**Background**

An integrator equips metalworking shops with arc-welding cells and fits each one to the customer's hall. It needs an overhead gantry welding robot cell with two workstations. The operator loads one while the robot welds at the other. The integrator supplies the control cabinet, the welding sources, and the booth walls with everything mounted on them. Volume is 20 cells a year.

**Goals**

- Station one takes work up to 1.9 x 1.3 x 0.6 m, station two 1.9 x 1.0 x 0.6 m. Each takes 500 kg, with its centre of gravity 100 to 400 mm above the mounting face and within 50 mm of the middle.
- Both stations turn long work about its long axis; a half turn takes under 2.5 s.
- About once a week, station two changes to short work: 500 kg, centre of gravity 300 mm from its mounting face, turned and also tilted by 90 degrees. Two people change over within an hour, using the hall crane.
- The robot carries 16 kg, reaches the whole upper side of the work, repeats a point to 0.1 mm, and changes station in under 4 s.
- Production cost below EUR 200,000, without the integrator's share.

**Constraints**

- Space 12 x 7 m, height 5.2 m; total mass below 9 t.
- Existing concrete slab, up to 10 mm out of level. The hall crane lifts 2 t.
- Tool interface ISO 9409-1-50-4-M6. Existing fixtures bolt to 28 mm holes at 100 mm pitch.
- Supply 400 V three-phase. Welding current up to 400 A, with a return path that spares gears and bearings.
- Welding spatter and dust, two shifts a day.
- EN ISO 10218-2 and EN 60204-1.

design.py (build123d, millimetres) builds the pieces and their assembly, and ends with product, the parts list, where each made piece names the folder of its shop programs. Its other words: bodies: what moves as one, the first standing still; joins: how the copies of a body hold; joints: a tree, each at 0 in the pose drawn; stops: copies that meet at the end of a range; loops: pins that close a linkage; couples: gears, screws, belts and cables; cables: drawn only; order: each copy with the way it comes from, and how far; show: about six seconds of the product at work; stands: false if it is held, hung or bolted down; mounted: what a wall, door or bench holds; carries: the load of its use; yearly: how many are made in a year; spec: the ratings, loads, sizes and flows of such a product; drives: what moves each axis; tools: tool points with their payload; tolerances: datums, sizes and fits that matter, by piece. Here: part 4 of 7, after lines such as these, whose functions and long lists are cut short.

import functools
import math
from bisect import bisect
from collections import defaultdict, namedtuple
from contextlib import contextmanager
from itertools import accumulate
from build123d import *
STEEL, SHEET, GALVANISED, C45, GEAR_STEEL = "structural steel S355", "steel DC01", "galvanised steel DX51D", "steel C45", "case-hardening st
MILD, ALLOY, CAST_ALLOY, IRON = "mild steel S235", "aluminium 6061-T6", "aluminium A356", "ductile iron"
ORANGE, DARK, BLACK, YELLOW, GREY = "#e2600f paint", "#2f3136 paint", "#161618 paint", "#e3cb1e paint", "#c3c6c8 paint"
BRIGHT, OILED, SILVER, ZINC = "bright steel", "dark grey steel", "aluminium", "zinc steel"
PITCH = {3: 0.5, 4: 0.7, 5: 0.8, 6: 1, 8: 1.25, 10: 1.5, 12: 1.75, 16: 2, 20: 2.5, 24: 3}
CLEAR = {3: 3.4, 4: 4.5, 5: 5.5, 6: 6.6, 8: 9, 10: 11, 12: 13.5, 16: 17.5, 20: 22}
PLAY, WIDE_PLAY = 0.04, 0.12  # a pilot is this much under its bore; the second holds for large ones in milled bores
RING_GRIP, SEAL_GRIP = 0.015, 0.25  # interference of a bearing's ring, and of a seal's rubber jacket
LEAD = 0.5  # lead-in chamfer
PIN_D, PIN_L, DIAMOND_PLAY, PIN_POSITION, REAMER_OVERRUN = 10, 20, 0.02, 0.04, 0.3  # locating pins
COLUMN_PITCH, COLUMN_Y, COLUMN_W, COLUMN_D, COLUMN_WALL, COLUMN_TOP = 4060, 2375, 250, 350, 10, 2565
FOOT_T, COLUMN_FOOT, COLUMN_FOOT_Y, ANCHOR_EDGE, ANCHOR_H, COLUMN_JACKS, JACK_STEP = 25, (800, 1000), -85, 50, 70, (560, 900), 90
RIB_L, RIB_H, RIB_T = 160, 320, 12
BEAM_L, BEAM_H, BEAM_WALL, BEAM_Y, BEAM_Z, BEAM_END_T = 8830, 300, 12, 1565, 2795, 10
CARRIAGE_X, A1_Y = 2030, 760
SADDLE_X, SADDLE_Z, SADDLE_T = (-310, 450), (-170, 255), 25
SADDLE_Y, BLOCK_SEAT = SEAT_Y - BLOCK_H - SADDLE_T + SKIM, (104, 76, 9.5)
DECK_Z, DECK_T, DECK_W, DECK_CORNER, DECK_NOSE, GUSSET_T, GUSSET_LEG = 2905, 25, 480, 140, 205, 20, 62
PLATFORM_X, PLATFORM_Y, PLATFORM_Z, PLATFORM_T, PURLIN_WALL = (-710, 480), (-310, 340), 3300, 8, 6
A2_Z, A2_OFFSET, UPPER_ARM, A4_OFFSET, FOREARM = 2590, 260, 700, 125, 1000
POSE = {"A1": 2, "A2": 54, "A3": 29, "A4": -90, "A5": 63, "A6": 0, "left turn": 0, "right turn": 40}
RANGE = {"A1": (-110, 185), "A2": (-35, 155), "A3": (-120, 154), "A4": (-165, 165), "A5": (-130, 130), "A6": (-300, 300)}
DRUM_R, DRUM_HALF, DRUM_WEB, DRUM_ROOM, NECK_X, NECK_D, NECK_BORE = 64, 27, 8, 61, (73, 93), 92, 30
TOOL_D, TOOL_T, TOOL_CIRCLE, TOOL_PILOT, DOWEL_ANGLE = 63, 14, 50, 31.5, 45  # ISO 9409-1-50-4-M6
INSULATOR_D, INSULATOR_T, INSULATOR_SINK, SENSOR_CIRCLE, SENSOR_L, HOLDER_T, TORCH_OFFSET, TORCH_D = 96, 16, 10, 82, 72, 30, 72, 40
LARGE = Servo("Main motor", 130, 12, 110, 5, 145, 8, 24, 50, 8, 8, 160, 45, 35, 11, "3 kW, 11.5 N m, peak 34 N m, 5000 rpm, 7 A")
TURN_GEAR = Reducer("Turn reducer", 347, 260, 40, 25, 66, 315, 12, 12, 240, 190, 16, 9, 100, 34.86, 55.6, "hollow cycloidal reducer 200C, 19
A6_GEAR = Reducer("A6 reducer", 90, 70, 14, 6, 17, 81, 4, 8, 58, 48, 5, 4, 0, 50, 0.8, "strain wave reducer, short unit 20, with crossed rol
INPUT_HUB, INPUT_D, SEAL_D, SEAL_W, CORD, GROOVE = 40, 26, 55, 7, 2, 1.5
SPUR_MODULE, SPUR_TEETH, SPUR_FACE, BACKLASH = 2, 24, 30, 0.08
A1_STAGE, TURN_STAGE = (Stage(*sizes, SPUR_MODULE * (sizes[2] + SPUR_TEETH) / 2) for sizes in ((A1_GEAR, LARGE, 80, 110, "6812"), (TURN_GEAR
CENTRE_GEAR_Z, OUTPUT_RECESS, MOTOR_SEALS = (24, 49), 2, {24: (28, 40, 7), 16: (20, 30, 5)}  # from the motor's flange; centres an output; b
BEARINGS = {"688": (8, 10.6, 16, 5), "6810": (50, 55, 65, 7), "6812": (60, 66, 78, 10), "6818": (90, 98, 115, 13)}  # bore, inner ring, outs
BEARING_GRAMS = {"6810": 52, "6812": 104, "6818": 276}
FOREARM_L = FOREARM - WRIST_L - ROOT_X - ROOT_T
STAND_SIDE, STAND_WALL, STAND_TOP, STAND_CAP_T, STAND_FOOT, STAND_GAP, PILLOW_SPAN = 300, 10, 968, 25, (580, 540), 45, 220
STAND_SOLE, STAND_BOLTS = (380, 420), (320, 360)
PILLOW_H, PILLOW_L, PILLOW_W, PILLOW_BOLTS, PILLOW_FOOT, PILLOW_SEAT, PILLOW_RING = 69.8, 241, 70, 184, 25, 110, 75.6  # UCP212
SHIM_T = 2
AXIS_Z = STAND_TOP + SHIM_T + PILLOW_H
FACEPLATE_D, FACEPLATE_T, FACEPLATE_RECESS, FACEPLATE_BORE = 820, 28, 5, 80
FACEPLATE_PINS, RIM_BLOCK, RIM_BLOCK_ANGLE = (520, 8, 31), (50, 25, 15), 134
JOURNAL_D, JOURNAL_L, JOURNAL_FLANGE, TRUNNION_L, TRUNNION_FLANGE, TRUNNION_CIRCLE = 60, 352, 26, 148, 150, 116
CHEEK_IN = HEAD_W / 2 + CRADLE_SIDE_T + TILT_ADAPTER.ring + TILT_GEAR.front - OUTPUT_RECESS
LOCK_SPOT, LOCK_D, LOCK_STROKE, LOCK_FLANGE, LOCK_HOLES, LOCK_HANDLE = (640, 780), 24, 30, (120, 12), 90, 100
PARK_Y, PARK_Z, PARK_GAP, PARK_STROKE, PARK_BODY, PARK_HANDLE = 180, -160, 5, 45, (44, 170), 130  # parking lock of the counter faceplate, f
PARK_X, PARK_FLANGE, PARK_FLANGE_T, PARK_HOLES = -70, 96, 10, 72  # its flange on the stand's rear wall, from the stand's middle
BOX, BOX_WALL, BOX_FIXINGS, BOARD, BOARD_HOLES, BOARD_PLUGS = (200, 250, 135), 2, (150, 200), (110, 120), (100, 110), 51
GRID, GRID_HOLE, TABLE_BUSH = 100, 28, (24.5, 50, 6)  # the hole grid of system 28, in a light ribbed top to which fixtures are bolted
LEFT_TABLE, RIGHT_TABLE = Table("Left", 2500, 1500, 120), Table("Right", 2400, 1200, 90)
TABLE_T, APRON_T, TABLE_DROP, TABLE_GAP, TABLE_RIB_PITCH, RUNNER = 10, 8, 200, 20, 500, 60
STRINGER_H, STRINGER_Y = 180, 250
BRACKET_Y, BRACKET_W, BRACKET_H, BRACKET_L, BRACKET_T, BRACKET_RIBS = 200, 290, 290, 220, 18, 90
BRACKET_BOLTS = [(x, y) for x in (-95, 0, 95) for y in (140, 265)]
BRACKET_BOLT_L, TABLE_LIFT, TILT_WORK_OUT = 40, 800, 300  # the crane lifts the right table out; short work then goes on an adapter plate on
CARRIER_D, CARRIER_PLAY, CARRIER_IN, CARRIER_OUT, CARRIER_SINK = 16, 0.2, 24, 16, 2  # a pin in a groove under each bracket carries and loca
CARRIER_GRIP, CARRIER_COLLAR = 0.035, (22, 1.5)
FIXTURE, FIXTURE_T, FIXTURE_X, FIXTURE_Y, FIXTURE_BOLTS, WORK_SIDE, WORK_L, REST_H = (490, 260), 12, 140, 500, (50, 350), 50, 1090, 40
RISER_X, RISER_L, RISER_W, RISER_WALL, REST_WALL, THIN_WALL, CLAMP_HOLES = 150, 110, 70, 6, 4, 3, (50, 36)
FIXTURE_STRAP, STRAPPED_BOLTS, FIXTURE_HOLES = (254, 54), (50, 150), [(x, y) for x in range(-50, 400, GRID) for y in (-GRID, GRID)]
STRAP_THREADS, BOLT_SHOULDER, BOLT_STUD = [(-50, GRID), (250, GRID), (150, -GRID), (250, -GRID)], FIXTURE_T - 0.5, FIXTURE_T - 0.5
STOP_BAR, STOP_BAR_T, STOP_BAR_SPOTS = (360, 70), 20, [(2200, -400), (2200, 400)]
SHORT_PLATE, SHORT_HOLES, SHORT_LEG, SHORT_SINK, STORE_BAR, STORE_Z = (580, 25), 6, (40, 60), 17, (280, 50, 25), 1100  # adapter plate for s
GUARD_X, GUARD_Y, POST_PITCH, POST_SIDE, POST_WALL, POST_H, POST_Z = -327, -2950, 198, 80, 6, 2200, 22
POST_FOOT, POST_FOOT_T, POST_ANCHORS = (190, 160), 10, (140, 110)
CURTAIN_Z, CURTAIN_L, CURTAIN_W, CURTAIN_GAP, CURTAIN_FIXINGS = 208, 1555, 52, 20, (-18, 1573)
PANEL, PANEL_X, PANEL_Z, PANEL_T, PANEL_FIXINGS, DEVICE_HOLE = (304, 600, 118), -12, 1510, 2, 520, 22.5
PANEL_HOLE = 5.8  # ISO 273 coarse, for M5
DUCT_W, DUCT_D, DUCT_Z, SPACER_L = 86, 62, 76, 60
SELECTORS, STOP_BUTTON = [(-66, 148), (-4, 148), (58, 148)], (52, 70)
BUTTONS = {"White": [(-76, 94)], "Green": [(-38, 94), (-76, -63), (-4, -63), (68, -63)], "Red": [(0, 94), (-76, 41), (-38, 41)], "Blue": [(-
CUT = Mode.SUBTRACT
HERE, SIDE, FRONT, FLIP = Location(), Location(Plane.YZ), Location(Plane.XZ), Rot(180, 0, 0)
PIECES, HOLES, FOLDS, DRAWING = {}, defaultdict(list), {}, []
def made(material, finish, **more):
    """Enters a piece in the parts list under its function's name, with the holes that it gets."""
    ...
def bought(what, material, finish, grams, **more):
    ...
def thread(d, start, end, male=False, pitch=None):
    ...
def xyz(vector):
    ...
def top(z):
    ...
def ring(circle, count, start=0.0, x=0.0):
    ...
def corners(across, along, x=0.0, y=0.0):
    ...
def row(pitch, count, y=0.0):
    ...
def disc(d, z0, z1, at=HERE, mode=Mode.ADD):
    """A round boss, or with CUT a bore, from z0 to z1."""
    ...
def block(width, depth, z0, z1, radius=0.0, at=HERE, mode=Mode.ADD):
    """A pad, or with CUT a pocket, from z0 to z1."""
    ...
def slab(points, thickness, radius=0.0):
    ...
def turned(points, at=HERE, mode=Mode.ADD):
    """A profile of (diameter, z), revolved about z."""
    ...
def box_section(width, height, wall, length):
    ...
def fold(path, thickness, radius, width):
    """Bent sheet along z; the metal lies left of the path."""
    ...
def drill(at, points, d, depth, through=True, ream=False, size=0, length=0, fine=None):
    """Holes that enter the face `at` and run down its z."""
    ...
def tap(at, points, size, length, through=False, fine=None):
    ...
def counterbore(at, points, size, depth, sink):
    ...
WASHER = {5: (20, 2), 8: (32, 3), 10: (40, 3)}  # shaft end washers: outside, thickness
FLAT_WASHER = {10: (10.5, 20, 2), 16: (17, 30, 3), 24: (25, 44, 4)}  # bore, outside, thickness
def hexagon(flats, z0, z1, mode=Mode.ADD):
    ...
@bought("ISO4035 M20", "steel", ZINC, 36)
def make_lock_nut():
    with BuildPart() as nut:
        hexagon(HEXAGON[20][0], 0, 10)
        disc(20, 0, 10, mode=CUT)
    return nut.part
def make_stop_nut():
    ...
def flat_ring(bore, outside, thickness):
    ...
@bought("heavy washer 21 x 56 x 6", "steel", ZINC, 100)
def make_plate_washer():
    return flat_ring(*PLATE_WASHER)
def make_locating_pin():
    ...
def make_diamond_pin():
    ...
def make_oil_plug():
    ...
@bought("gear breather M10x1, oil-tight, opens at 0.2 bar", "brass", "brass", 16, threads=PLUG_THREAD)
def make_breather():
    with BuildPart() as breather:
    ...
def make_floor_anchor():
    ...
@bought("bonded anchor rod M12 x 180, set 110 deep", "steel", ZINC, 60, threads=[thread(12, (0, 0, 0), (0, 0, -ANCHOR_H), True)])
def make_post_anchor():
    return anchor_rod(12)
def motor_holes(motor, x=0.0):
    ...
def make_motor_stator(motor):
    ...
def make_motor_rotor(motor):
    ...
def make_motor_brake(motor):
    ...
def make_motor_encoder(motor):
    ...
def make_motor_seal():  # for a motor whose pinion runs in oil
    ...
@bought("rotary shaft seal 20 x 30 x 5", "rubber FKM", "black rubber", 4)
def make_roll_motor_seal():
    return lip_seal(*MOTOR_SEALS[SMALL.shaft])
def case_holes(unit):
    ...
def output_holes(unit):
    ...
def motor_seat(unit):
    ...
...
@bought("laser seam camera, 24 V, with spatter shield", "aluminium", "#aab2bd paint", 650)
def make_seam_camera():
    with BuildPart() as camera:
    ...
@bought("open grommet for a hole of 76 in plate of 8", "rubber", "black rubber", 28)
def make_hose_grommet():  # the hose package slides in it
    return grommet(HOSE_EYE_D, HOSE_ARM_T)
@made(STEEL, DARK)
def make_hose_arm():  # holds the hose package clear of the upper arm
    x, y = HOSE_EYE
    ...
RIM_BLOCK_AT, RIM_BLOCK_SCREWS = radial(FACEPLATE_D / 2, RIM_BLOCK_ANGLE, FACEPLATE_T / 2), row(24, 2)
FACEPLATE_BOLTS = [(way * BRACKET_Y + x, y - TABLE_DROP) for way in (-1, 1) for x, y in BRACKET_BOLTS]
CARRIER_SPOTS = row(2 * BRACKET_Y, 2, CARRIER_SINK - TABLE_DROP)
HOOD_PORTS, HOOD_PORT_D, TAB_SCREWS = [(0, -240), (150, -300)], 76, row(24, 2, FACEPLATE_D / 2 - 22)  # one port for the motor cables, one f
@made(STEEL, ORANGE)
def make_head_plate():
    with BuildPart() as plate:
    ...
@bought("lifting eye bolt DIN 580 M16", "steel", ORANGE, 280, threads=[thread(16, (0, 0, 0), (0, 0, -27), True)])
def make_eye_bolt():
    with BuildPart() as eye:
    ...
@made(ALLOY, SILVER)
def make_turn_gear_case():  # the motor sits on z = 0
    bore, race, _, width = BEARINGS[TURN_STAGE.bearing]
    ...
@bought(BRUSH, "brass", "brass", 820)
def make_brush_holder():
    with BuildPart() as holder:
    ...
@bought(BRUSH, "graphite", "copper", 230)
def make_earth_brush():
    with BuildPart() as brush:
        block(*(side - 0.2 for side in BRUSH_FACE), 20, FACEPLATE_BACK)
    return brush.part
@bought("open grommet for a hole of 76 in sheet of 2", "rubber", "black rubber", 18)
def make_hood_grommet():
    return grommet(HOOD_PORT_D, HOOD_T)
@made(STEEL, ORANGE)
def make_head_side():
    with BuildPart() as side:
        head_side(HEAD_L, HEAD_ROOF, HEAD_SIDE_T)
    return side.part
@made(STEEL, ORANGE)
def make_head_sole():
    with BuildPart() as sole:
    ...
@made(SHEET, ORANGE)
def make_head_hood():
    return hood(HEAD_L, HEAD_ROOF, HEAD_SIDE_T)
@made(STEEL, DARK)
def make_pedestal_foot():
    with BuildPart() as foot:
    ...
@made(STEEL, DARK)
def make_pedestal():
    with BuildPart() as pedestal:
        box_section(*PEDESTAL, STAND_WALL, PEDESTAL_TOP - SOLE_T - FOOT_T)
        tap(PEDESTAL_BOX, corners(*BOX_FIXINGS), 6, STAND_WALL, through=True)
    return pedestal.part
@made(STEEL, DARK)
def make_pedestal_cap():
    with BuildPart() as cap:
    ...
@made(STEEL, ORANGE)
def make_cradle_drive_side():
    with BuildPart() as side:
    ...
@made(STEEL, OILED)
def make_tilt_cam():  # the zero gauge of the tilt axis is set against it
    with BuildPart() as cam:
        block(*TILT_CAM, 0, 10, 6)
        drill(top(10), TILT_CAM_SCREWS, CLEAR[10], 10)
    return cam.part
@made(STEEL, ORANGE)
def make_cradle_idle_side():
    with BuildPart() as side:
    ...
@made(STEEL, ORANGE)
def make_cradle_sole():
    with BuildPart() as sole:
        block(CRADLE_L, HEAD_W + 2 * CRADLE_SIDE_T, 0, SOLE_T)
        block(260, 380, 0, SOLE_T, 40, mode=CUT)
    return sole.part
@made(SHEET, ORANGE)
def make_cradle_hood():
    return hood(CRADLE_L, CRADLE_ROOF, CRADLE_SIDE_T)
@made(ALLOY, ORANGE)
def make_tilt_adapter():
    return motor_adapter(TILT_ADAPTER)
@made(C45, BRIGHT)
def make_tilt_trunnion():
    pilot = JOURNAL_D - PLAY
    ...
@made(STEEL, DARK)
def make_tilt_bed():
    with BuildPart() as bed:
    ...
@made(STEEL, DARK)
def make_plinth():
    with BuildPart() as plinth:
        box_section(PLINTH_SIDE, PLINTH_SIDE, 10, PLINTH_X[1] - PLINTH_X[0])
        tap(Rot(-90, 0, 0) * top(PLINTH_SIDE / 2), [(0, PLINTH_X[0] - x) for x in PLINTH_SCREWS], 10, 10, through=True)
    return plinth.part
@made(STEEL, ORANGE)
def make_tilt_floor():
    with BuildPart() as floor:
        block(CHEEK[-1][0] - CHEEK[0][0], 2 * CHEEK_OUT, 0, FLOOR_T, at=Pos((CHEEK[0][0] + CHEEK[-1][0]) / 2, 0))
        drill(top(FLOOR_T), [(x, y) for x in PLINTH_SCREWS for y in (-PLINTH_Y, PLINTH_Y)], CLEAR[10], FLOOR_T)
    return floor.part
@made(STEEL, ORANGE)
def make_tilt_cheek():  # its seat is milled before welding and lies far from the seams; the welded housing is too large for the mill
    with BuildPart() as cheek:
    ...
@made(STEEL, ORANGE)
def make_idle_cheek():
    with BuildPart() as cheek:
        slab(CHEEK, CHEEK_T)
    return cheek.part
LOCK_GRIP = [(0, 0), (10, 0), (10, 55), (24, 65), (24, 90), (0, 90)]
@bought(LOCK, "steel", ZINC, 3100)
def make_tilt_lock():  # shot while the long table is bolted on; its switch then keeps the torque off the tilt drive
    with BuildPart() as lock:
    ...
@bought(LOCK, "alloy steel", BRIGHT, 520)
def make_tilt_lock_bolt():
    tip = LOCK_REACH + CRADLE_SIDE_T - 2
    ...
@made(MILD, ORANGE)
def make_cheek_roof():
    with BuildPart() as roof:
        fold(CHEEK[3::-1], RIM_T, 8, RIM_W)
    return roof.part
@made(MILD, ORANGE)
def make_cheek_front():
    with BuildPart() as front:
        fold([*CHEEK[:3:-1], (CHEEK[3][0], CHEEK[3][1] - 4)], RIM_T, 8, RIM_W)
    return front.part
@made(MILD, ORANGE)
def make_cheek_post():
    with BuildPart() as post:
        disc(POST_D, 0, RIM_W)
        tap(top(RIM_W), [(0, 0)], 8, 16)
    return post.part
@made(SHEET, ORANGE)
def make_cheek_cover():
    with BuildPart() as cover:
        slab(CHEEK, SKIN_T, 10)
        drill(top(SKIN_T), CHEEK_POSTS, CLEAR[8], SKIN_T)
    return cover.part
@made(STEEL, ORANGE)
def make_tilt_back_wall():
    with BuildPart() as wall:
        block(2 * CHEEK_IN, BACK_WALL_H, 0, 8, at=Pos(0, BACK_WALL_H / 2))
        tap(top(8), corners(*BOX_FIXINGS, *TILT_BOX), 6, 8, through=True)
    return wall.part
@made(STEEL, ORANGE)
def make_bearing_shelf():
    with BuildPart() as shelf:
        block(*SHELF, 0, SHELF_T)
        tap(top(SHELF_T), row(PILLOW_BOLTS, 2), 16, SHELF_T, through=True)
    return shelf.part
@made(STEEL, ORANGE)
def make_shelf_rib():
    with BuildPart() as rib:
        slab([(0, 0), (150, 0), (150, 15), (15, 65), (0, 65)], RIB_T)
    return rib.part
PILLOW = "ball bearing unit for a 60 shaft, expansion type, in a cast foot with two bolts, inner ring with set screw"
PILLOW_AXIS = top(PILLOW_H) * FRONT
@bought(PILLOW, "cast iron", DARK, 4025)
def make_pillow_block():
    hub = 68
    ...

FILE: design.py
@bought(PILLOW, "bearing steel 100Cr6", BRIGHT, 675)
def make_pillow_block_ring():
    with BuildPart() as inner:
        turned([(JOURNAL_D, -25.4), (PILLOW_RING, -25.4), (PILLOW_RING, 39.7), (JOURNAL_D, 39.7)], PILLOW_AXIS)
        tap(top(PILLOW_H + PILLOW_RING / 2), [(0, -31)], 10, 9, through=True)
    return inner.part


@bought("laminated shim 241 x 70 x 2 for a pillow block, peels in steps of 0.05", "stainless steel", BRIGHT, 250)
def make_pillow_shim():  # brings the bearing to the height of the reducer's axis
    with BuildPart() as shim:
        block(PILLOW_L, PILLOW_W, 0, SHIM_T, 21)
        drill(top(SHIM_T), row(PILLOW_BOLTS, 2), 18, SHIM_T)
    return shim.part


@made(STEEL, DARK)
def make_stand_foot():
    with BuildPart() as foot:
        block(*STAND_FOOT, 0, FOOT_T, 20)
        disc(100, 0, FOOT_T, mode=CUT)
        drill(top(FOOT_T), anchor_spots(STAND_FOOT), CLEAR[20], FOOT_T)
        tap(top(FOOT_T), jack_spots(STAND_FOOT), 20, FOOT_T, through=True)
        tap(top(FOOT_T), corners(*STAND_BOLTS), 16, FOOT_T, through=True)
    return foot.part


@made(STEEL, DARK)
def make_stand_sole():  # its wide holes let the stand be lined up with the head
    with BuildPart() as sole:
        block(*STAND_SOLE, 0, FOOT_T, 12)
        disc(100, 0, FOOT_T, mode=CUT)
        drill(top(FOOT_T), corners(*STAND_BOLTS), 18.5, FOOT_T)
    return sole.part


PARK = "hand locking bolt 24, stroke 45, side flange, with detents and a two-channel safety switch that closes over the last 3, 24 V"
PARK_SEAT = Pos(PARK_X, STAND_SIDE / 2, AXIS_Z + PARK_Z) * Rot(-90, 0, 0)
PARK_AXIS = Pos(-STAND_SIDE / 2 - STAND_GAP - PARK_X, 0, PARK_Y - STAND_SIDE / 2) * SIDE  # z runs from the faceplate's back along the bolt


@made(STEEL, DARK)
def make_stand():
    with BuildPart() as stand:
        box_section(STAND_SIDE, STAND_SIDE, STAND_WALL, STAND_TOP - STAND_CAP_T - 2 * FOOT_T)
        tap(top(-2 * FOOT_T) * PARK_SEAT, corners(PARK_HOLES, PARK_HOLES), 8, STAND_WALL, through=True)  # for the parking lock
    return stand.part


@bought(PARK, "steel", ZINC, 2600)
def make_parking_lock():  # holds the counter faceplate level; its switch frees the tilt drive once the bolt is right through
    side, end = PARK_BODY
    with BuildPart() as lock:
        block(PARK_FLANGE, PARK_FLANGE, 0, PARK_FLANGE_T, 10)
        block(side, side, 2 * PARK_GAP, end, 3, PARK_AXIS)
        disc(LOCK_D + 0.1, 0, PARK_HANDLE + 15, PARK_AXIS, CUT)
        block(10.2, 30, PARK_HANDLE - PARK_STROKE - 5, PARK_HANDLE + 5, at=PARK_AXIS * Pos(0, 15), mode=CUT)
        drill(top(PARK_FLANGE_T), corners(PARK_HOLES, PARK_HOLES), CLEAR[8], PARK_FLANGE_T)
    return lock.part


@bought(PARK, "alloy steel", BRIGHT, 610)
def make_parking_lock_bolt():  # while a table is on, its bracket covers the hole and stops this bolt short
    tail = PARK_HANDLE + 12
    with BuildPart() as bolt:
        turned([(0, PARK_GAP), (LOCK_D - 3, PARK_GAP), (LOCK_D, PARK_GAP + 3), (LOCK_D, tail), (0, tail)], PARK_AXIS)
        turned(LOCK_GRIP, PARK_AXIS * top(PARK_HANDLE) * Rot(-90, 0, 0))
    return bolt.part


@made(STEEL, DARK)
def make_stand_cap():
    with BuildPart() as cap:
        block(STAND_SIDE + 16, STAND_SIDE + 16, 0, STAND_CAP_T, 20)
        tap(top(STAND_CAP_T), corners(PILLOW_SPAN, PILLOW_BOLTS), 16, STAND_CAP_T, through=True)
    return cap.part


@made(C45, BRIGHT)
def make_journal_flange():
    boss = TURN_GEAR.boss - WIDE_PLAY
    with BuildPart() as flange:
        turned([(0, 0), (boss - 1, 0), (boss, LEAD), (boss, JOURNAL_FLANGE), (110, JOURNAL_FLANGE), (110, 44), (0, 44)])
        seat(JOURNAL_D + 2, 0, 44)
        tap(FLIP * Rot(0, 0, 180), output_holes(TURN_GEAR), 16, JOURNAL_FLANGE, through=True)
    return flange.part


@made(C45, BRIGHT)
def make_journal():
    tight, d = JOURNAL_D + 2.09, JOURNAL_D - 0.02
    with BuildPart() as journal:
        turned([(0, 0), (tight - 1, 0), (tight, 2), (tight, 44), (d, 45), (d, JOURNAL_L - 1), (d - 2, JOURNAL_L), (0, JOURNAL_L)])
    return journal.part


@made(STEEL, BRIGHT)
def make_faceplate():  # faced on both sides: the earth brushes run on its back
    face = top(FACEPLATE_T)
    with BuildPart() as plate:
        disc(FACEPLATE_D, 0, FACEPLATE_T)
        disc(FACEPLATE_BORE, 0, FACEPLATE_T, mode=CUT)
        seat(TURN_GEAR.boss, -FACEPLATE_RECESS, 0, FLIP)
        counterbore(face, output_holes(TURN_GEAR), 16, FACEPLATE_T - FACEPLATE_RECESS, 16.5)
        tap(face, FACEPLATE_BOLTS + ring(520, 8, 22.5) + ring(730, 8, 22.5), 16, FACEPLATE_T, through=True)
        drill(face, ring(*FACEPLATE_PINS) + ring(730, 8, 28.5), 16, FACEPLATE_T, ream=True)
        drill(face, CARRIER_SPOTS, CARRIER_D, FACEPLATE_T, ream=True)
        drill(face, [(-PARK_Y, PARK_Z)], LOCK_D + 1, FACEPLATE_T)  # takes the parking bolt, behind a bracket
        tap(face, ring(FACEPLATE_BORE + 30, 4, 45), 6, 12)
        tap(face, TAB_SCREWS, 8, FACEPLATE_T, through=True)
        tap(RIM_BLOCK_AT, RIM_BLOCK_SCREWS, 6, 15)
    return plate.part


@bought("locating pin with collar, hardened and ground, shank 16 s6 x 24, head 15.8 x 16", "steel", BRIGHT, 65)
def make_carrier_pin():  # its collar lies between the faceplate and the bracket's foot
    shank, head, (collar, high) = CARRIER_D + CARRIER_GRIP, CARRIER_D - CARRIER_PLAY, CARRIER_COLLAR
    with BuildPart() as pin:
        turned([(0, -CARRIER_IN), (shank - 2 * LEAD, -CARRIER_IN), (shank, 2 * LEAD - CARRIER_IN), (shank, 0), (collar, 0), (collar, high), (head, high),
                (head, CARRIER_OUT - LEAD), (head - 2 * LEAD, CARRIER_OUT), (0, CARRIER_OUT)])
    return pin.part


@bought("sealing cap 80 x 10", "rubber NBR", "black rubber", 55)
def make_sealing_cap():  # closes the gear room behind a driven faceplate
    with BuildPart() as cap:
        disc(FACEPLATE_BORE + SEAL_GRIP, 0, 10)
        disc(FACEPLATE_BORE - 5, 0, 8, mode=CUT)
    return cap.part


@made(STEEL, "blackened steel")
def make_zero_tab():  # takes the gauge that finds the table's zero
    with BuildPart() as tab:
        block(50, 70, 0, 8, 4, Pos(0, FACEPLATE_D / 2))
        drill(top(8), [*TAB_SCREWS, (0, FACEPLATE_D / 2 + 22)], CLEAR[8], 8)
    return tab.part


@made(STEEL, BRIGHT)
def make_rim_block():
    with BuildPart() as cam:
        block(*RIM_BLOCK[:2], 0, RIM_BLOCK[2])
        counterbore(top(RIM_BLOCK[2]), RIM_BLOCK_SCREWS, 6, RIM_BLOCK[2], 7)
    return cam.part


# ---------------------------------------------------------------- tables, brackets and fixtures
BRACKET_FEET = [(x, TABLE_GAP + 1.5 * GRID) for x in (-GRID, GRID)]
CARRIER_GROOVE = CARRIER_SINK + (CARRIER_D - CARRIER_PLAY) / 2  # its round floor lies on the pin


@made(STEEL, BLACK)
def make_bracket_back():  # back and foot are faced square after welding and left bare there: the welding current returns through them
    w, h = BRACKET_W / 2, BRACKET_H
    with BuildPart() as back:
        slab([(-w, BRACKET_T), (w, BRACKET_T), (w, h - 35), (w - 35, h), (35 - w, h), (-w, h - 35)], BRACKET_T)
        drill(top(BRACKET_T), BRACKET_BOLTS, CLEAR[16], BRACKET_T)
    return back.part


@made(STEEL, BLACK)
def make_bracket_foot():
    with BuildPart() as foot:
        block(BRACKET_W, BRACKET_L, 0, BRACKET_T, at=Pos(0, BRACKET_L / 2 + 2))
        drill(top(BRACKET_T), BRACKET_FEET, 25, BRACKET_T)
        with BuildSketch(Plane(Pos(0, CARRIER_OUT, BRACKET_T) * FRONT)) as groove:  # for the carrier pin
            SlotOverall(2 * CARRIER_GROOVE, CARRIER_D, rotation=90)
        extrude(groove.sketch, amount=CARRIER_OUT, mode=CUT)
        revolve(groove.sketch.face().split(Plane.YZ), Axis((0, CARRIER_OUT, 0), (0, 0, 1)), 180, mode=CUT)
    return foot.part


@made(STEEL, BLACK)
def make_bracket_rib():
    with BuildPart() as rib:
        slab([(0, 0), (190, 0), (190, 20), (20, 245), (0, 245)], RIB_T)
    return rib.part


@made(C45, ZINC)
def make_table_bush():  # centres a bolt in a grid hole and spreads the load of its nut
    bore, flange, thickness = TABLE_BUSH
    with BuildPart() as bush:
        turned([(bore, 1 - TABLE_T), (GRID_HOLE - 1.4, 1 - TABLE_T), (GRID_HOLE - 0.4, 1 + LEAD - TABLE_T), (GRID_HOLE - 0.4, 0), (flange, 0), (flange, thickness), (bore, thickness)])
    return bush.part


def table_top(table):
    with BuildPart() as plate:
        with BuildSketch():
            Rectangle(table.length, table.width)
            with GridLocations(GRID, GRID, table.length // GRID, (table.width // GRID - 1) // 2 * 2 + 1):
                Circle(GRID_HOLE / 2, mode=CUT)
        extrude(amount=TABLE_T)
    return plate.part


def apron(table, length, holes):
    with BuildPart() as plate:
        with BuildSketch():
            Rectangle(length, table.apron)
            with Locations(row(GRID, holes)):
                Circle(GRID_HOLE / 2, mode=CUT)
        extrude(amount=APRON_T / 2, both=True)
    return plate.part


@made(STEEL, OILED)
def make_left_table_top():
    return table_top(LEFT_TABLE)


@made(STEEL, OILED)
def make_left_table_apron():
    return apron(LEFT_TABLE, LEFT_TABLE.length, LEFT_TABLE.length // GRID)


@made(STEEL, OILED)
def make_left_table_rib():
    return apron(LEFT_TABLE, LEFT_TABLE.width - 2 * APRON_T, LEFT_TABLE.width // GRID)


@made(STEEL, OILED)
def make_table_runner():
    with BuildPart() as runner:
        box_section(RUNNER, RUNNER, THIN_WALL, LEFT_TABLE.length)
    return runner.part


@made(STEEL, OILED)
def make_right_table_top():
    return table_top(RIGHT_TABLE)


@made(STEEL, OILED)
def make_right_table_apron():
    return apron(RIGHT_TABLE, RIGHT_TABLE.length, RIGHT_TABLE.length // GRID)


@made(STEEL, OILED)
def make_right_table_rib():
    return apron(RIGHT_TABLE, RIGHT_TABLE.width - 2 * APRON_T, RIGHT_TABLE.width // GRID - 1)


def rib_spots(table):
    """From the table's middle."""
    return [x - table.length / 2 for x in (APRON_T / 2, *range(TABLE_RIB_PITCH, table.length - GRID, TABLE_RIB_PITCH), table.length - APRON_T / 2)]


@made(STEEL, OILED)
def make_table_stringer():  # keeps the shallow table from sagging on its bearings
    half, shallow = RIGHT_TABLE.length / 2 - APRON_T - 1, RIGHT_TABLE.apron
    side = [(half, 0), (half, -shallow), (half - 2 * GRID, -STRINGER_H)]
    with BuildPart() as stringer:
        with BuildSketch():
            Polygon(*[(-x, y) for x, y in side], *side[::-1], align=None)
            with Locations([(x, 0) for x in rib_spots(RIGHT_TABLE)[1:-1]]):
                Rectangle(APRON_T + 1, 2 * shallow, mode=CUT)
        extrude(amount=APRON_T / 2, both=True)
    return stringer.part


@made(STEEL, OILED)
def make_fixture_plate():
    with BuildPart() as plate:
        block(*FIXTURE, 0, FIXTURE_T, 6, Pos(FIXTURE_X, 0))
        for spot in FIXTURE_HOLES:
            if spot not in STRAP_THREADS:
                disc(GRID_HOLE, 0, FIXTURE_T, Pos(*spot), CUT)
        tap(top(FIXTURE_T), STRAP_THREADS, 12, FIXTURE_T, through=True)
    return plate.part


@made(STEEL, "blackened steel")
def make_fixture_strap():
    with BuildPart() as strap:
        with BuildSketch():
            RectangleRounded(*FIXTURE_STRAP, 8)
            SlotCenterToCenter(44, GRID_HOLE, mode=CUT)
            with Locations(row(FIXTURE_STRAP[0] - FIXTURE_STRAP[1], 2)):
                Circle(GRID_HOLE / 2, mode=CUT)
        extrude(amount=FIXTURE_T)
    return strap.part


@bought("clamping bolt with knurled head, shoulder 28 and stud M12", "alloy steel", "blackened steel", 300, threads=[thread(12, (0, 0, -BOLT_SHOULDER), (0, 0, -BOLT_SHOULDER - BOLT_STUD), True)])
def make_clamping_bolt():
    tip = -BOLT_SHOULDER - BOLT_STUD
    with BuildPart() as bolt:
        turned([(0, tip), (12 - 2 * LEAD, tip), (12, tip + LEAD), (12, -BOLT_SHOULDER), (GRID_HOLE - 0.6, -BOLT_SHOULDER), (GRID_HOLE - 0.6, 0),
                (46, 0), (46, 5), (38, 7), (38, 12), (44, 14), (44, 26), (40, 28), (0, 28)])
        hexagon(14, 16, 28, CUT)
    return bolt.part


@made(STEEL, "blackened steel")
def make_stop_bar():
    with BuildPart() as bar:
        with BuildSketch():
            RectangleRounded(*STOP_BAR, 8)
            SlotCenterToCenter(1.6 * GRID, GRID_HOLE, mode=CUT)
            with Locations(row(3 * GRID, 2)):
                Circle(GRID_HOLE / 2, mode=CUT)
        extrude(amount=STOP_BAR_T)
    return bar.part


SHORT_SCREWS = [(x, y) for x, y in ring(520, 8, 22.5) if abs(y) > abs(x)]  # four of the faceplate's threads
STORE_AT = Pos(COLUMN_PITCH + COLUMN_W / 2, COLUMN_Y, STORE_Z) * SIDE


@made(STEEL, OILED)
def make_short_work_plate():  # goes on the driven faceplate in place of the right table
    side, thickness = SHORT_PLATE
    with BuildPart() as plate:
        with BuildSketch():
            RectangleRounded(side, side, 10)
            with GridLocations(GRID, GRID, SHORT_HOLES, SHORT_HOLES):
                Circle(GRID_HOLE / 2, mode=CUT)
        extrude(amount=thickness)
        counterbore(top(thickness), SHORT_SCREWS, 16, thickness, SHORT_SINK)
    return plate.part


@made(STEEL, OILED)
def make_short_work_leg():  # leaves room for the nuts behind the plate
    return flat_ring(CLEAR[16], *SHORT_LEG)


@made(STEEL, DARK)
def make_store_bar():
    with BuildPart() as bar:
        block(*STORE_BAR[:2], 0, STORE_BAR[2], 6)
        tap(top(STORE_BAR[2]), row(2 * SHORT_SCREWS[0][0], 2), 16, STORE_BAR[2], through=True)
    return bar.part


@made(STEEL, OILED)
def make_work_rest():
    with BuildPart() as rest:
        box_section(80, REST_H, REST_WALL, 70)
    return rest.part


@made(MILD, "blackened steel")
def make_work_stop():
    with BuildPart() as stop:
        fold([(-WORK_SIDE / 2 - 65, -55), (-WORK_SIDE / 2, -55), (-WORK_SIDE / 2, 55), (-WORK_SIDE / 2 - 65, 55)], 5, 8, 115)
    return stop.part


@made(STEEL, OILED)
def make_clamp_riser():
    with BuildPart() as riser:
        box_section(RISER_W, RISER_W, RISER_WALL, RISER_L)
        tap(Rot(-90, 0, 0) * top(RISER_W / 2), corners(*CLAMP_HOLES[::-1], y=-RISER_L / 2), 6, RISER_WALL, through=True)
    return riser.part


CLAMP = "horizontal toggle clamp 2.5 kN with red grip, locked past centre"


@bought(CLAMP, "steel", ZINC, 650)
def make_toggle_clamp():
    pad = REST_H + WORK_SIDE - RISER_W
    with BuildPart() as clamp:
        block(70, 50, 0, 4, 4)
        with BuildSketch(Plane.XZ):
            Polygon((-33, 4), (33, 4), (33, 40), (20, 40), (5, 22), (-10, 22), (-18, 66), (-33, 66), align=None)
        extrude(amount=9, both=True)
        with BuildSketch(Plane.XZ):  # arm, link and handle
            Polygon((-RISER_X - 18, 48), (-15, 48), (20, 62), (22, 30), (34, 30), (36, 64), (110, 72), (110, 84), (10, 80), (-22, 66), (-RISER_X - 18, 66), align=None)
        extrude(amount=6, both=True)
        turned([(0, pad), (22, pad), (18, pad + 12), (8, pad + 12), (8, 42), (18, 42), (18, 72), (8, 72), (8, 88), (0, 88)], Pos(-RISER_X, 0))
        drill(top(4), corners(*CLAMP_HOLES), CLEAR[6], 4)
    return clamp.part


@bought(CLAMP, "PVC", "#9c1f2a plastic", 40)
def make_clamp_grip():
    with BuildPart() as grip:
        turned([(0, 0), (20, 0), (30, 30), (30, 70), (20, 85), (0, 85)], Pos(110, 0, 78) * SIDE)
    return grip.part


@bought("customer's square tube 50 x 50 x 3", "steel", BRIGHT, 4600, prop=True)
def make_workpiece():
    with BuildPart() as work:
        box_section(WORK_SIDE, WORK_SIDE, THIN_WALL, WORK_L)
    return work.part


# ---------------------------------------------------------------- guard posts and operator panel
STRAP_Z = (260, 1060)


@made(MILD, YELLOW)
def make_post_foot():
    with BuildPart() as foot:
        block(*POST_FOOT, 0, POST_FOOT_T, 10)
        disc(30, 0, POST_FOOT_T, mode=CUT)
        drill(top(POST_FOOT_T), corners(*POST_ANCHORS), CLEAR[12], POST_FOOT_T)
    return foot.part


@made(MILD, YELLOW)
def make_guard_post():
    with BuildPart() as post:
        box_section(POST_SIDE, POST_SIDE, POST_WALL, POST_H - POST_Z)
        tap(FRONT * top(POST_SIDE / 2), [(0, PANEL_Z - POST_Z + way * PANEL_FIXINGS / 2) for way in (-1, 1)], 6, POST_WALL, through=True)
        for turn in (0, 180):
            tap(Rot(0, 0, turn) * SIDE * top(POST_SIDE / 2), [(0, CURTAIN_Z - POST_Z + z) for z in CURTAIN_FIXINGS], 6, POST_WALL, through=True)
    return post.part


@made(MILD, YELLOW)
def make_post_cap():
    with BuildPart() as cap:
        block(POST_SIDE - 3, POST_SIDE - 3, 0, 3, 7)
    return cap.part


@made(MILD, YELLOW)
def make_post_strap():
    with BuildPart() as strap:
        block(POST_PITCH - POST_SIDE, 40, 0, 6)
        tap(top(6), [(PANEL_X, 0)], 6, 6, through=True)
    return strap.part


@bought("hexagon spacer M6 x 60, male and female", "steel", ZINC, 38, threads=[thread(6, (0, 0, 0), (0, 0, -8), True), thread(6, (0, 0, SPACER_L), (0, 0, SPACER_L - 12))])
def make_duct_spacer():
    with BuildPart() as spacer:
        hexagon(10, 0, SPACER_L)
        disc(6, -8, 0)
        disc(6, SPACER_L - 12, SPACER_L, mode=CUT)
    return spacer.part


@made(SHEET, GREY)
def make_cable_duct():
    with BuildPart() as duct:
        fold([(-DUCT_W / 2, 0), (-DUCT_W / 2, -DUCT_D), (DUCT_W / 2, -DUCT_D), (DUCT_W / 2, 0)], 2, 3, PANEL_Z - PANEL[1] / 2 - DUCT_Z - 1)
        drill(FRONT * top(DUCT_D), [(0, z - DUCT_Z) for z in STRAP_Z], 7, 2)
    return duct.part


@bought("safety light curtain, type 4, 1500 high, 24 V, with end brackets", "aluminium", "#e8b90c paint", 3800)
def make_light_curtain():  # its brackets lie on z = 0
    with BuildPart() as curtain:
        block(CURTAIN_W, CURTAIN_W, -CURTAIN_L, 0, 8, top(CURTAIN_GAP + CURTAIN_W / 2) * FRONT)
        block(26, CURTAIN_L - 60, CURTAIN_GAP + CURTAIN_W - 2, CURTAIN_GAP + CURTAIN_W, at=Pos(0, CURTAIN_L / 2), mode=CUT)  # window
        for y, end in zip(CURTAIN_FIXINGS, (-2, CURTAIN_L + 2)):
            block(36, 30, 0, 4, at=Pos(0, y))
            block(36, 4, 0, CURTAIN_GAP + CURTAIN_W - 8, at=Pos(0, end))
        drill(top(4), [(0, y) for y in CURTAIN_FIXINGS], CLEAR[6], 4)
    return curtain.part


KEY_BOX_SPOT = Pos(PANEL[0] / 2, -155, 45) * SIDE


@bought("steel control enclosure 304 x 600 x 118, IP65, with cable entries", "steel", GREY, 6000)
def make_panel_box():
    with BuildPart() as box:
        enclosure(PANEL)
        drill(top(BOX_WALL), corners(POST_PITCH, PANEL_FIXINGS, -PANEL_X), CLEAR[6], BOX_WALL)
        drill(FRONT * top(PANEL[1] / 2), [(x, 24) for x in (-120, 0, 120)], 30, BOX_WALL)
        disc(32, -8, 0, KEY_BOX_SPOT)
        tap(KEY_BOX_SPOT, [(0, 0)], 20, 8, through=True, fine=1.5)
    return box.part


@made(SHEET, GREY)
def make_panel_front():
    with BuildPart() as front:
        block(*PANEL[:2], 0, PANEL_T, 6)
        drill(top(PANEL_T), lid_screws(PANEL), PANEL_HOLE, PANEL_T)
        drill(top(PANEL_T), [STOP_BUTTON, *SELECTORS, *sum(BUTTONS.values(), [])], DEVICE_HOLE, PANEL_T)  # IEC 60947-5-1, size 22
    return front.part


DEVICE_THREAD = [thread(22, (0, 0, 0), (0, 0, -14), True, 1.5)]


@functools.cache
def make_push_button():
    with BuildPart() as button:
        turned([(0, -14), (22, -14), (22, 0), (30, 0), (29, 10), (24, 10), (24, 12), (0, 13)])
    return button.part


@bought("selector switch 22 mm, two positions, 24 V", "PA6", "black plastic", 30, threads=DEVICE_THREAD)
def make_selector_switch():
    with BuildPart() as selector:
        turned([(0, -14), (22, -14), (22, 0), (30, 0), (29, 10), (0, 10)])
        block(48, 36, 0, 1.5, 3)
        block(8, 28, 10, 26, 3)
    return selector.part


@bought("emergency stop 22 mm, mushroom 40, twist to release, 2 NC, 24 V", "PA6", "#d0201a plastic", 50, threads=[thread(22, (0, 0, 0), (0, 0, -14), True, 1.5)])
def make_emergency_stop():
    with BuildPart() as stop:
        turned([(0, -14), (22, -14), (22, 0), (30, 0), (30, 12), (22, 14), (22, 22), (40, 24), (40, 32), (28, 38), (0, 40)])
    return stop.part


@bought("yellow backing disc 60 for an emergency stop", "PVC", "#f0b400 plastic", 4)
def make_stop_disc():
    with BuildPart() as backing:
        turned([(DEVICE_HOLE, 0), (60, 0), (60, 1), (DEVICE_HOLE, 1)])
    return backing.part


@bought("contact block with mounting ring, two contacts, 24 V", "PA6", "black plastic", 30, threads=[thread(22, (0, 0, 0), (0, 0, -15), pitch=1.5)])
def make_contact_block():
    with BuildPart() as contacts:
        block(30, 40, -45, 0, 3)
        disc(22, -15, 0, mode=CUT)
    return contacts.part


@bought("reset key station 78 x 100 x 60, 24 V, with conduit nipple M20 x 1.5", "aluminium", "#9aa0a3 paint", 500, threads=[thread(20, (0, 0, 0), (0, 0, -10), True, 1.5)])
def make_key_station():
    with BuildPart() as station:
        block(100, 60, 0, 78, 5)
        disc(20, -10, 0)
        disc(28, -60, 0, top(40) * SIDE)
    return station.part


# ---------------------------------------------------------------- how copies are placed, joined and put in order
PLACES, BODIES, JOINS, STEPS = defaultdict(list), defaultdict(list, frame=[]), [], [[]]
JOINTS, LOOPS, COUPLES, DRIVES, MOUNTED = [], [], [], [], []
X, Y, Z = Vector(1, 0, 0), Vector(0, 1, 0), Vector(0, 0, 1)
# Cap screws are 12.9. Every screw on a moving link gets threadlocker, every flat joint of a gear room flange sealant.
FASTENERS = {"Cap screw": ("ISO4762", "blackened steel"), "Button screw": ("ISO7380", ZINC), "Set screw": ("ISO4026", "blackened steel"), "Bolt": ("ISO4017", ZINC), "Stud": ("ROD", ZINC)}


def toward(at, way=Z):
    return xyz((at * Pos(way)).position - at.position)


def place(piece, at, link):
    name = piece if isinstance(piece, str) else piece.name
    PLACES[name].append(at)
    BODIES[link].append(f"{name}-{len(PLACES[name])}")
    return BODIES[link][-1]


def step(copies, at=HERE, way=Z, travel=300, **more):
    STEPS[-1].append({"put": copies, **more} if more or not STEPS[-1] else {"put": copies, "from": toward(at, way), "travel": travel})
    return copies


def put_all(piece, spots, link, way=Z, travel=300):
    """Copies that come in along `way`, in the first one's own directions."""
    return step([place(piece, at, link) for at in spots], spots[0], way, travel)


def put(piece, at, link, way=Z, travel=300):
    return put_all(piece, [at], link, way, travel)[0]


@contextmanager
def aside(name, at=HERE, way=Z, travel=600, **more):
    name = f"{name} {sum(map(len, PLACES.values()))}"
    STEPS.append([])
    yield
    STEPS[-2].append({"group": name, "steps": STEPS[-1]})
    STEPS.pop()
    step([f"@{name}"], at, way, travel, **more)


def join(how, copy, *others):
    JOINS.extend([copy, other, how] for other in others)
    return copy


def weld(copy, *others):  # MAG fillet welds
    return join("weld", copy, *others)

def fastener(kind, size, length):
    PIECES[name := f"{kind} M{size}x{length}"] = {"bought": f"{FASTENERS[kind][0]} M{size}x{length}", "finish": FASTENERS[kind][1]}
    return name


def screws(size, length, at, points, link, kind="Cap screw", sunk=0):
    return put_all(fastener(kind, size, length), [at * Pos(*point) for point in points], link, travel=length + sunk + 5)


def set_screw(size, length, tip, link, sunk=10):
    return screws(size, length, tip * top(length), [(0, 0)], link, "Set screw", sunk)


def nuts(size, at, points, link):
    PIECES[name := f"Nut M{size}"] = {"bought": f"ISO4032 M{size}", "finish": ZINC}
    return put_all(name, [at * Pos(*point) for point in points], link, travel=90)


def washers(size, at, points, link, travel=20):
    """Gives the face on which the heads bear."""
    PIECES[name := f"Washer M{size}"] = {"bought": f"ISO7089 M{size}", "finish": ZINC}
    put_all(name, [at * Pos(*point) for point in points], link, travel=travel)
    return at * top(FLAT_WASHER[size][2])


def through_bolts(length, at, points, grip, link):
    """M6 screws with washers and self-locking nuts."""
    screws(6, length, at, points, link)
    spots = [at * Pos(*point, -grip) * FLIP for point in points]
    put_all(make_plain_washer, spots, link, travel=20)
    put_all(make_stop_nut, [spot * top(1.6) for spot in spots], link, travel=20)


def pins(at, points, link, into, piece=make_locating_pin, sunk=PIN_L / 2):
    for pin in put_all(piece, [at * Pos(*point, -sunk) for point in points], link, travel=30):
        join("press", pin, into)


def pin_pair(at, points, link, into, piece=make_locating_pin, diamond=make_diamond_pin, sunk=PIN_L / 2):
    """The round pin locates. The diamond pin only clocks: its lands stand across the line between the two."""
    first, second = map(Vector, points)
    pins(at, points[:1], link, into, piece, sunk)
    pins(at * Location(Plane(second, second - first, Z)), [(0, 0)], link, into, diamond, sunk)


def plugs_in(ports, at, link, piece=make_oil_plug):
    for port in ports:
        put(piece, at * port, link, travel=15)


def shaft_end(size, length, at, link):
    PIECES[name := f"End washer M{size}"] = {"bought": f"shaft end washer {size + 0.4} x {WASHER[size][0]} x {WASHER[size][1]}", "material": "steel", "finish": ZINC}
    put(name, at, link, travel=20)
    screws(size, length, at * top(WASHER[size][1]), [(0, 0)], link)


def ball_bearing(number, at, inner_link, outer_link, way=Z):
    rings = []
    for which, link in (("inner", inner_link), ("outer", outer_link)):
        bore, _, outside, width = BEARINGS[number]
        sold = {"bought": "BEARING 688"} if number == "688" else {"bought": f"sealed ball bearing {number}, {bore} x {outside} x {width}", "material": "bearing steel", "grams": BEARING_GRAMS[number] / 2}
        PIECES[name := f"Bearing {number} {which} ring"] = {**sold, "finish": BRIGHT}
        rings.append(place(name, at, link))
    return step(rings, at, way, 70)


def joint(kind, name, on, moves, at, limits=None, **more):
    JOINTS.append({"name": name, "type": kind, "on": on, "moves": moves, "at": xyz(at.position), "axis": toward(at), **({"range": list(limits)} if limits else {}), **more})


hinge = functools.partial(joint, "hinge")


def arm_axis(name, on, moves, at):
    hinge(name, on, moves, at, [end - POSE[name] for end in RANGE[name]])


def follower(name, on, at, leader, ratio, between, **more):
    """A shaft that is a body of its own and is geared to another joint."""
    hinge(name, on, name, at)
    COUPLES.append({"follows": name, "drive": leader, **({"ratio": ratio} if ratio else {}), "between": between, **more})


def drive(joint, by, rated, peak, speed, **more):
    DRIVES.append({"joint": joint, "by": by, "rated": rated, "peak": peak, "speed": speed, "brake": True, **more})


def servo(motor, at, link, axis, turn=0.0):
    parts = [place(make_motor_stator.of(motor), at, link), place(make_motor_rotor.of(motor), at * Rot(0, 0, turn), f"{axis} rotor"),
             place(make_motor_brake.of(motor), at, link), place(make_motor_encoder.of(motor), at, link)]
    return step(parts, at, -Z, 80)[:2]


def motor_screws(motor, at, link):
    screws(motor.screw, {10: 30, 8: 25, 5: 16, 4: 12}[motor.screw], at * FLIP * top(motor.ear), motor_holes(motor), link)


def seal_motor(piece, motor, at, link, parts):
    join("press", put(piece, at * top(motor.spigot - MOTOR_SEALS[motor.shaft][2]), link, travel=motor.reach + 10), parts[0])


def reducer(unit, at, out_at, links, turn=0.0, way=Z):
    """Case, output and input on their three links; an oil-filled one has an O-ring on its pilot."""
    spots = zip((make_reducer_case, make_reducer_output, make_reducer_input), (at, out_at, at * Rot(0, 0, turn)), links)
    if unit.out_count != 9:
        return step([place(part.of(unit), spot, link) for part, spot, link in spots], at, way, 130)
    with aside(unit.name, at, way, 130):
        parts = step([place(part.of(unit), spot, link) for part, spot, link in spots])
        PIECES[name := f"{unit.name} O-ring"] = {"bought": f"ORING {unit.pilot - 2 * GROOVE:g}x{CORD}"}
        put(name, at * top(-10), links[0], -Z, 120)
        for stage in (s for s in (A1_STAGE, TURN_STAGE) if s.gear is unit):  # the centre gear's second bearing
            _, outer = ball_bearing(stage.bearing, at * top(CENTRE_GEAR_Z[0] - stage.motor_z), links[0], links[2], -Z)
            join("press", outer, parts[2])
    return parts


def flange_drive(axis, adapter, piece, at, out_at, link, out_link, length, plugs, seal=make_shaft_seal):
    """Motor, adapter, seal and cycloidal reducer on one line."""
    unit, motor = adapter.gear, adapter.motor
    motor_at = at * top(motor_seat(unit)) * Rot(0, 0, plugs)
    with aside(f"{axis} motor", at, travel=400):
        flange = put(piece, at, link)
        plugs_in(adapter_ports(adapter), at, link)
        join("press", put(seal, motor_at * top(motor.reach - SPUR_FACE - 2), link, travel=90), flange)
        by = servo(motor, motor_at, link, axis)
        motor_screws(motor, motor_at, link)
    _, output, shaft = reducer(unit, at, out_at, (link, out_link, f"{axis} rotor"), plugs)
    screws(unit.screw, length, at * top(unit.flange), case_holes(unit), link, sunk=unit.front)
    screws(motor.end, 40, motor_at * top(motor.reach + 25), [(0, 0)], f"{axis} rotor", sunk=100)
    follower(f"{axis} rotor", link, motor_at, axis, unit.ratio, [shaft, output], unit=True)
    return by, motor_at


def spur_motor(axis, stage, at, link, parts, plugs):
    """The motor beside a hollow reducer, its pinion in the centre gear."""
    motor_at, half = at * Pos(stage.span, 0, -stage.motor_z) * Rot(0, 0, plugs), 180 / SPUR_TEETH
    with aside(f"{axis} motor", motor_at, -Z, 90):
        by = servo(stage.motor, motor_at, link, axis, half)
        seal_motor(make_motor_seal, stage.motor, motor_at, link, by)
        pinion = put(make_motor_pinion, motor_at * Rot(0, 0, half) * top(LARGE.reach - SPUR_FACE), f"{axis} rotor", travel=40)
        shaft_end(LARGE.end, 20, motor_at * top(LARGE.reach), f"{axis} rotor")
    motor_screws(LARGE, motor_at, link)
    follower(f"{axis} centre gear", link, at, axis, stage.gear.ratio, [parts[2], parts[1]], unit=True)
    follower(f"{axis} rotor", link, motor_at, f"{axis} centre gear", -stage.teeth / SPUR_TEETH, [pinion, parts[2]])
    return by, motor_at


def terminal_box(at, link):
    put(make_terminal_box, at, link)
    screws(6, 10, at * top(BOX_WALL), corners(*BOX_FIXINGS), link)
    put(make_signal_board, at * top(14), link)
    screws(3, 8, at * top(15.6), corners(*BOARD_HOLES), link, sunk=BOX[2])
    put(make_terminal_box_lid, at * top(BOX[2]), link, travel=50)
    screws(5, 12, at * top(BOX[2] + BOX_WALL), lid_screws(BOX), link, "Button screw")
    return at


def anchor(foot, at, points):
    MOUNTED.extend([foot, *put_all(make_floor_anchor, [at * Pos(*point, ANCHOR_H - at.position.Z) for point in points], "frame", travel=100)])
    nuts(20, at, points, "frame")


def upright(at, turn=0.0, thickness=RIB_T):
    """The place of a rib that stands on `at` and points along `turn`."""
    return at * Rot(0, 0, turn) * FRONT * top(-thickness / 2)


CARRIAGE_AT = Pos(CARRIAGE_X, A1_Y)
SADDLE_AT = Pos(CARRIAGE_X, SADDLE_Y + SADDLE_T, BEAM_Z) * FRONT
PLATFORM_AT = CARRIAGE_AT * top(PLATFORM_Z + PLATFORM_T)
BASE_AT = CARRIAGE_AT * top(DECK_Z) * Rot(0, 180, 0)
SHOULDER_AT = CARRIAGE_AT * top(A2_Z) * Rot(0, 0, POSE["A1"] - 90) * FRONT
UPPER_AT = SHOULDER_AT * SHOULDER_AXIS * Rot(0, 0, -POSE["A2"])
ELBOW_AT = UPPER_AT * Pos(UPPER_ARM, 0) * Rot(0, 0, -POSE["A3"])
FORK_AT = ELBOW_AT * Pos(FOREARM, A4_OFFSET) * Rot(POSE["A4"], 0, 0)
FOREARM_AT = FORK_AT * FORK_BACK * top(-FOREARM_L)
HAND_AT = FORK_AT * Rot(0, 0, -POSE["A5"])
FLANGE_AT = HAND_AT * SIDE * top(NECK_X[1] + A6_GEAR.front) * Rot(0, 0, 180 + POSE["A6"])
HOLDER_AT = FLANGE_AT * top(TOOL_T + INSULATOR_T + SENSOR_L)
TORCH_AT = HOLDER_AT * Pos(TORCH_OFFSET, 0, HOLDER_T)
PANEL_AT = Pos(GUARD_X + PANEL_X, GUARD_Y - POST_SIDE / 2, PANEL_Z) * FRONT
BIGHT_WAY = Vector(-0.4, -0.35, -0.85)
HANGERS_AT = {"left hose hanger": PLATFORM_AT * Location(Plane(HOSE_BIGHT, BIGHT_WAY, BIGHT_WAY.cross(Z).cross(BIGHT_WAY))),
              "right hose hanger": PLATFORM_AT * Pos(*LOOP_CRESTS[0]) * top((HANGER_BORE - LOOP_D) / 2),
              "hose saddle": PLATFORM_AT * Pos(*LOOP_CRESTS[1])}
LOCK_AT = Pos(LOCK_SPOT[0], CHEEK_IN, LOCK_SPOT[1]) * FRONT
MOTORS, BOXES = {}, {}
# From the long table to tilting: send the arm away, level the table, take out its bolts, lift it off its pins, screw on the adapter plate, shoot the parking bolt and draw the tilt lock.
TABLE_BOLTS = {f"table bolt {k + 1}": 360 * BRACKET_BOLT_L / PITCH[16] for k in range(2 * len(FACEPLATE_BOLTS))}
ARM_AWAY = {"A2": -60, "A3": 30, "track": -3500}
UNBOLTED, LIFTED, UNLOCKED = {**ARM_AWAY, "right turn": -POSE["right turn"], **TABLE_BOLTS}, {"table lift": TABLE_LIFT}, {"parking lock": PARK_STROKE, "tilt lock": LOCK_STROKE}
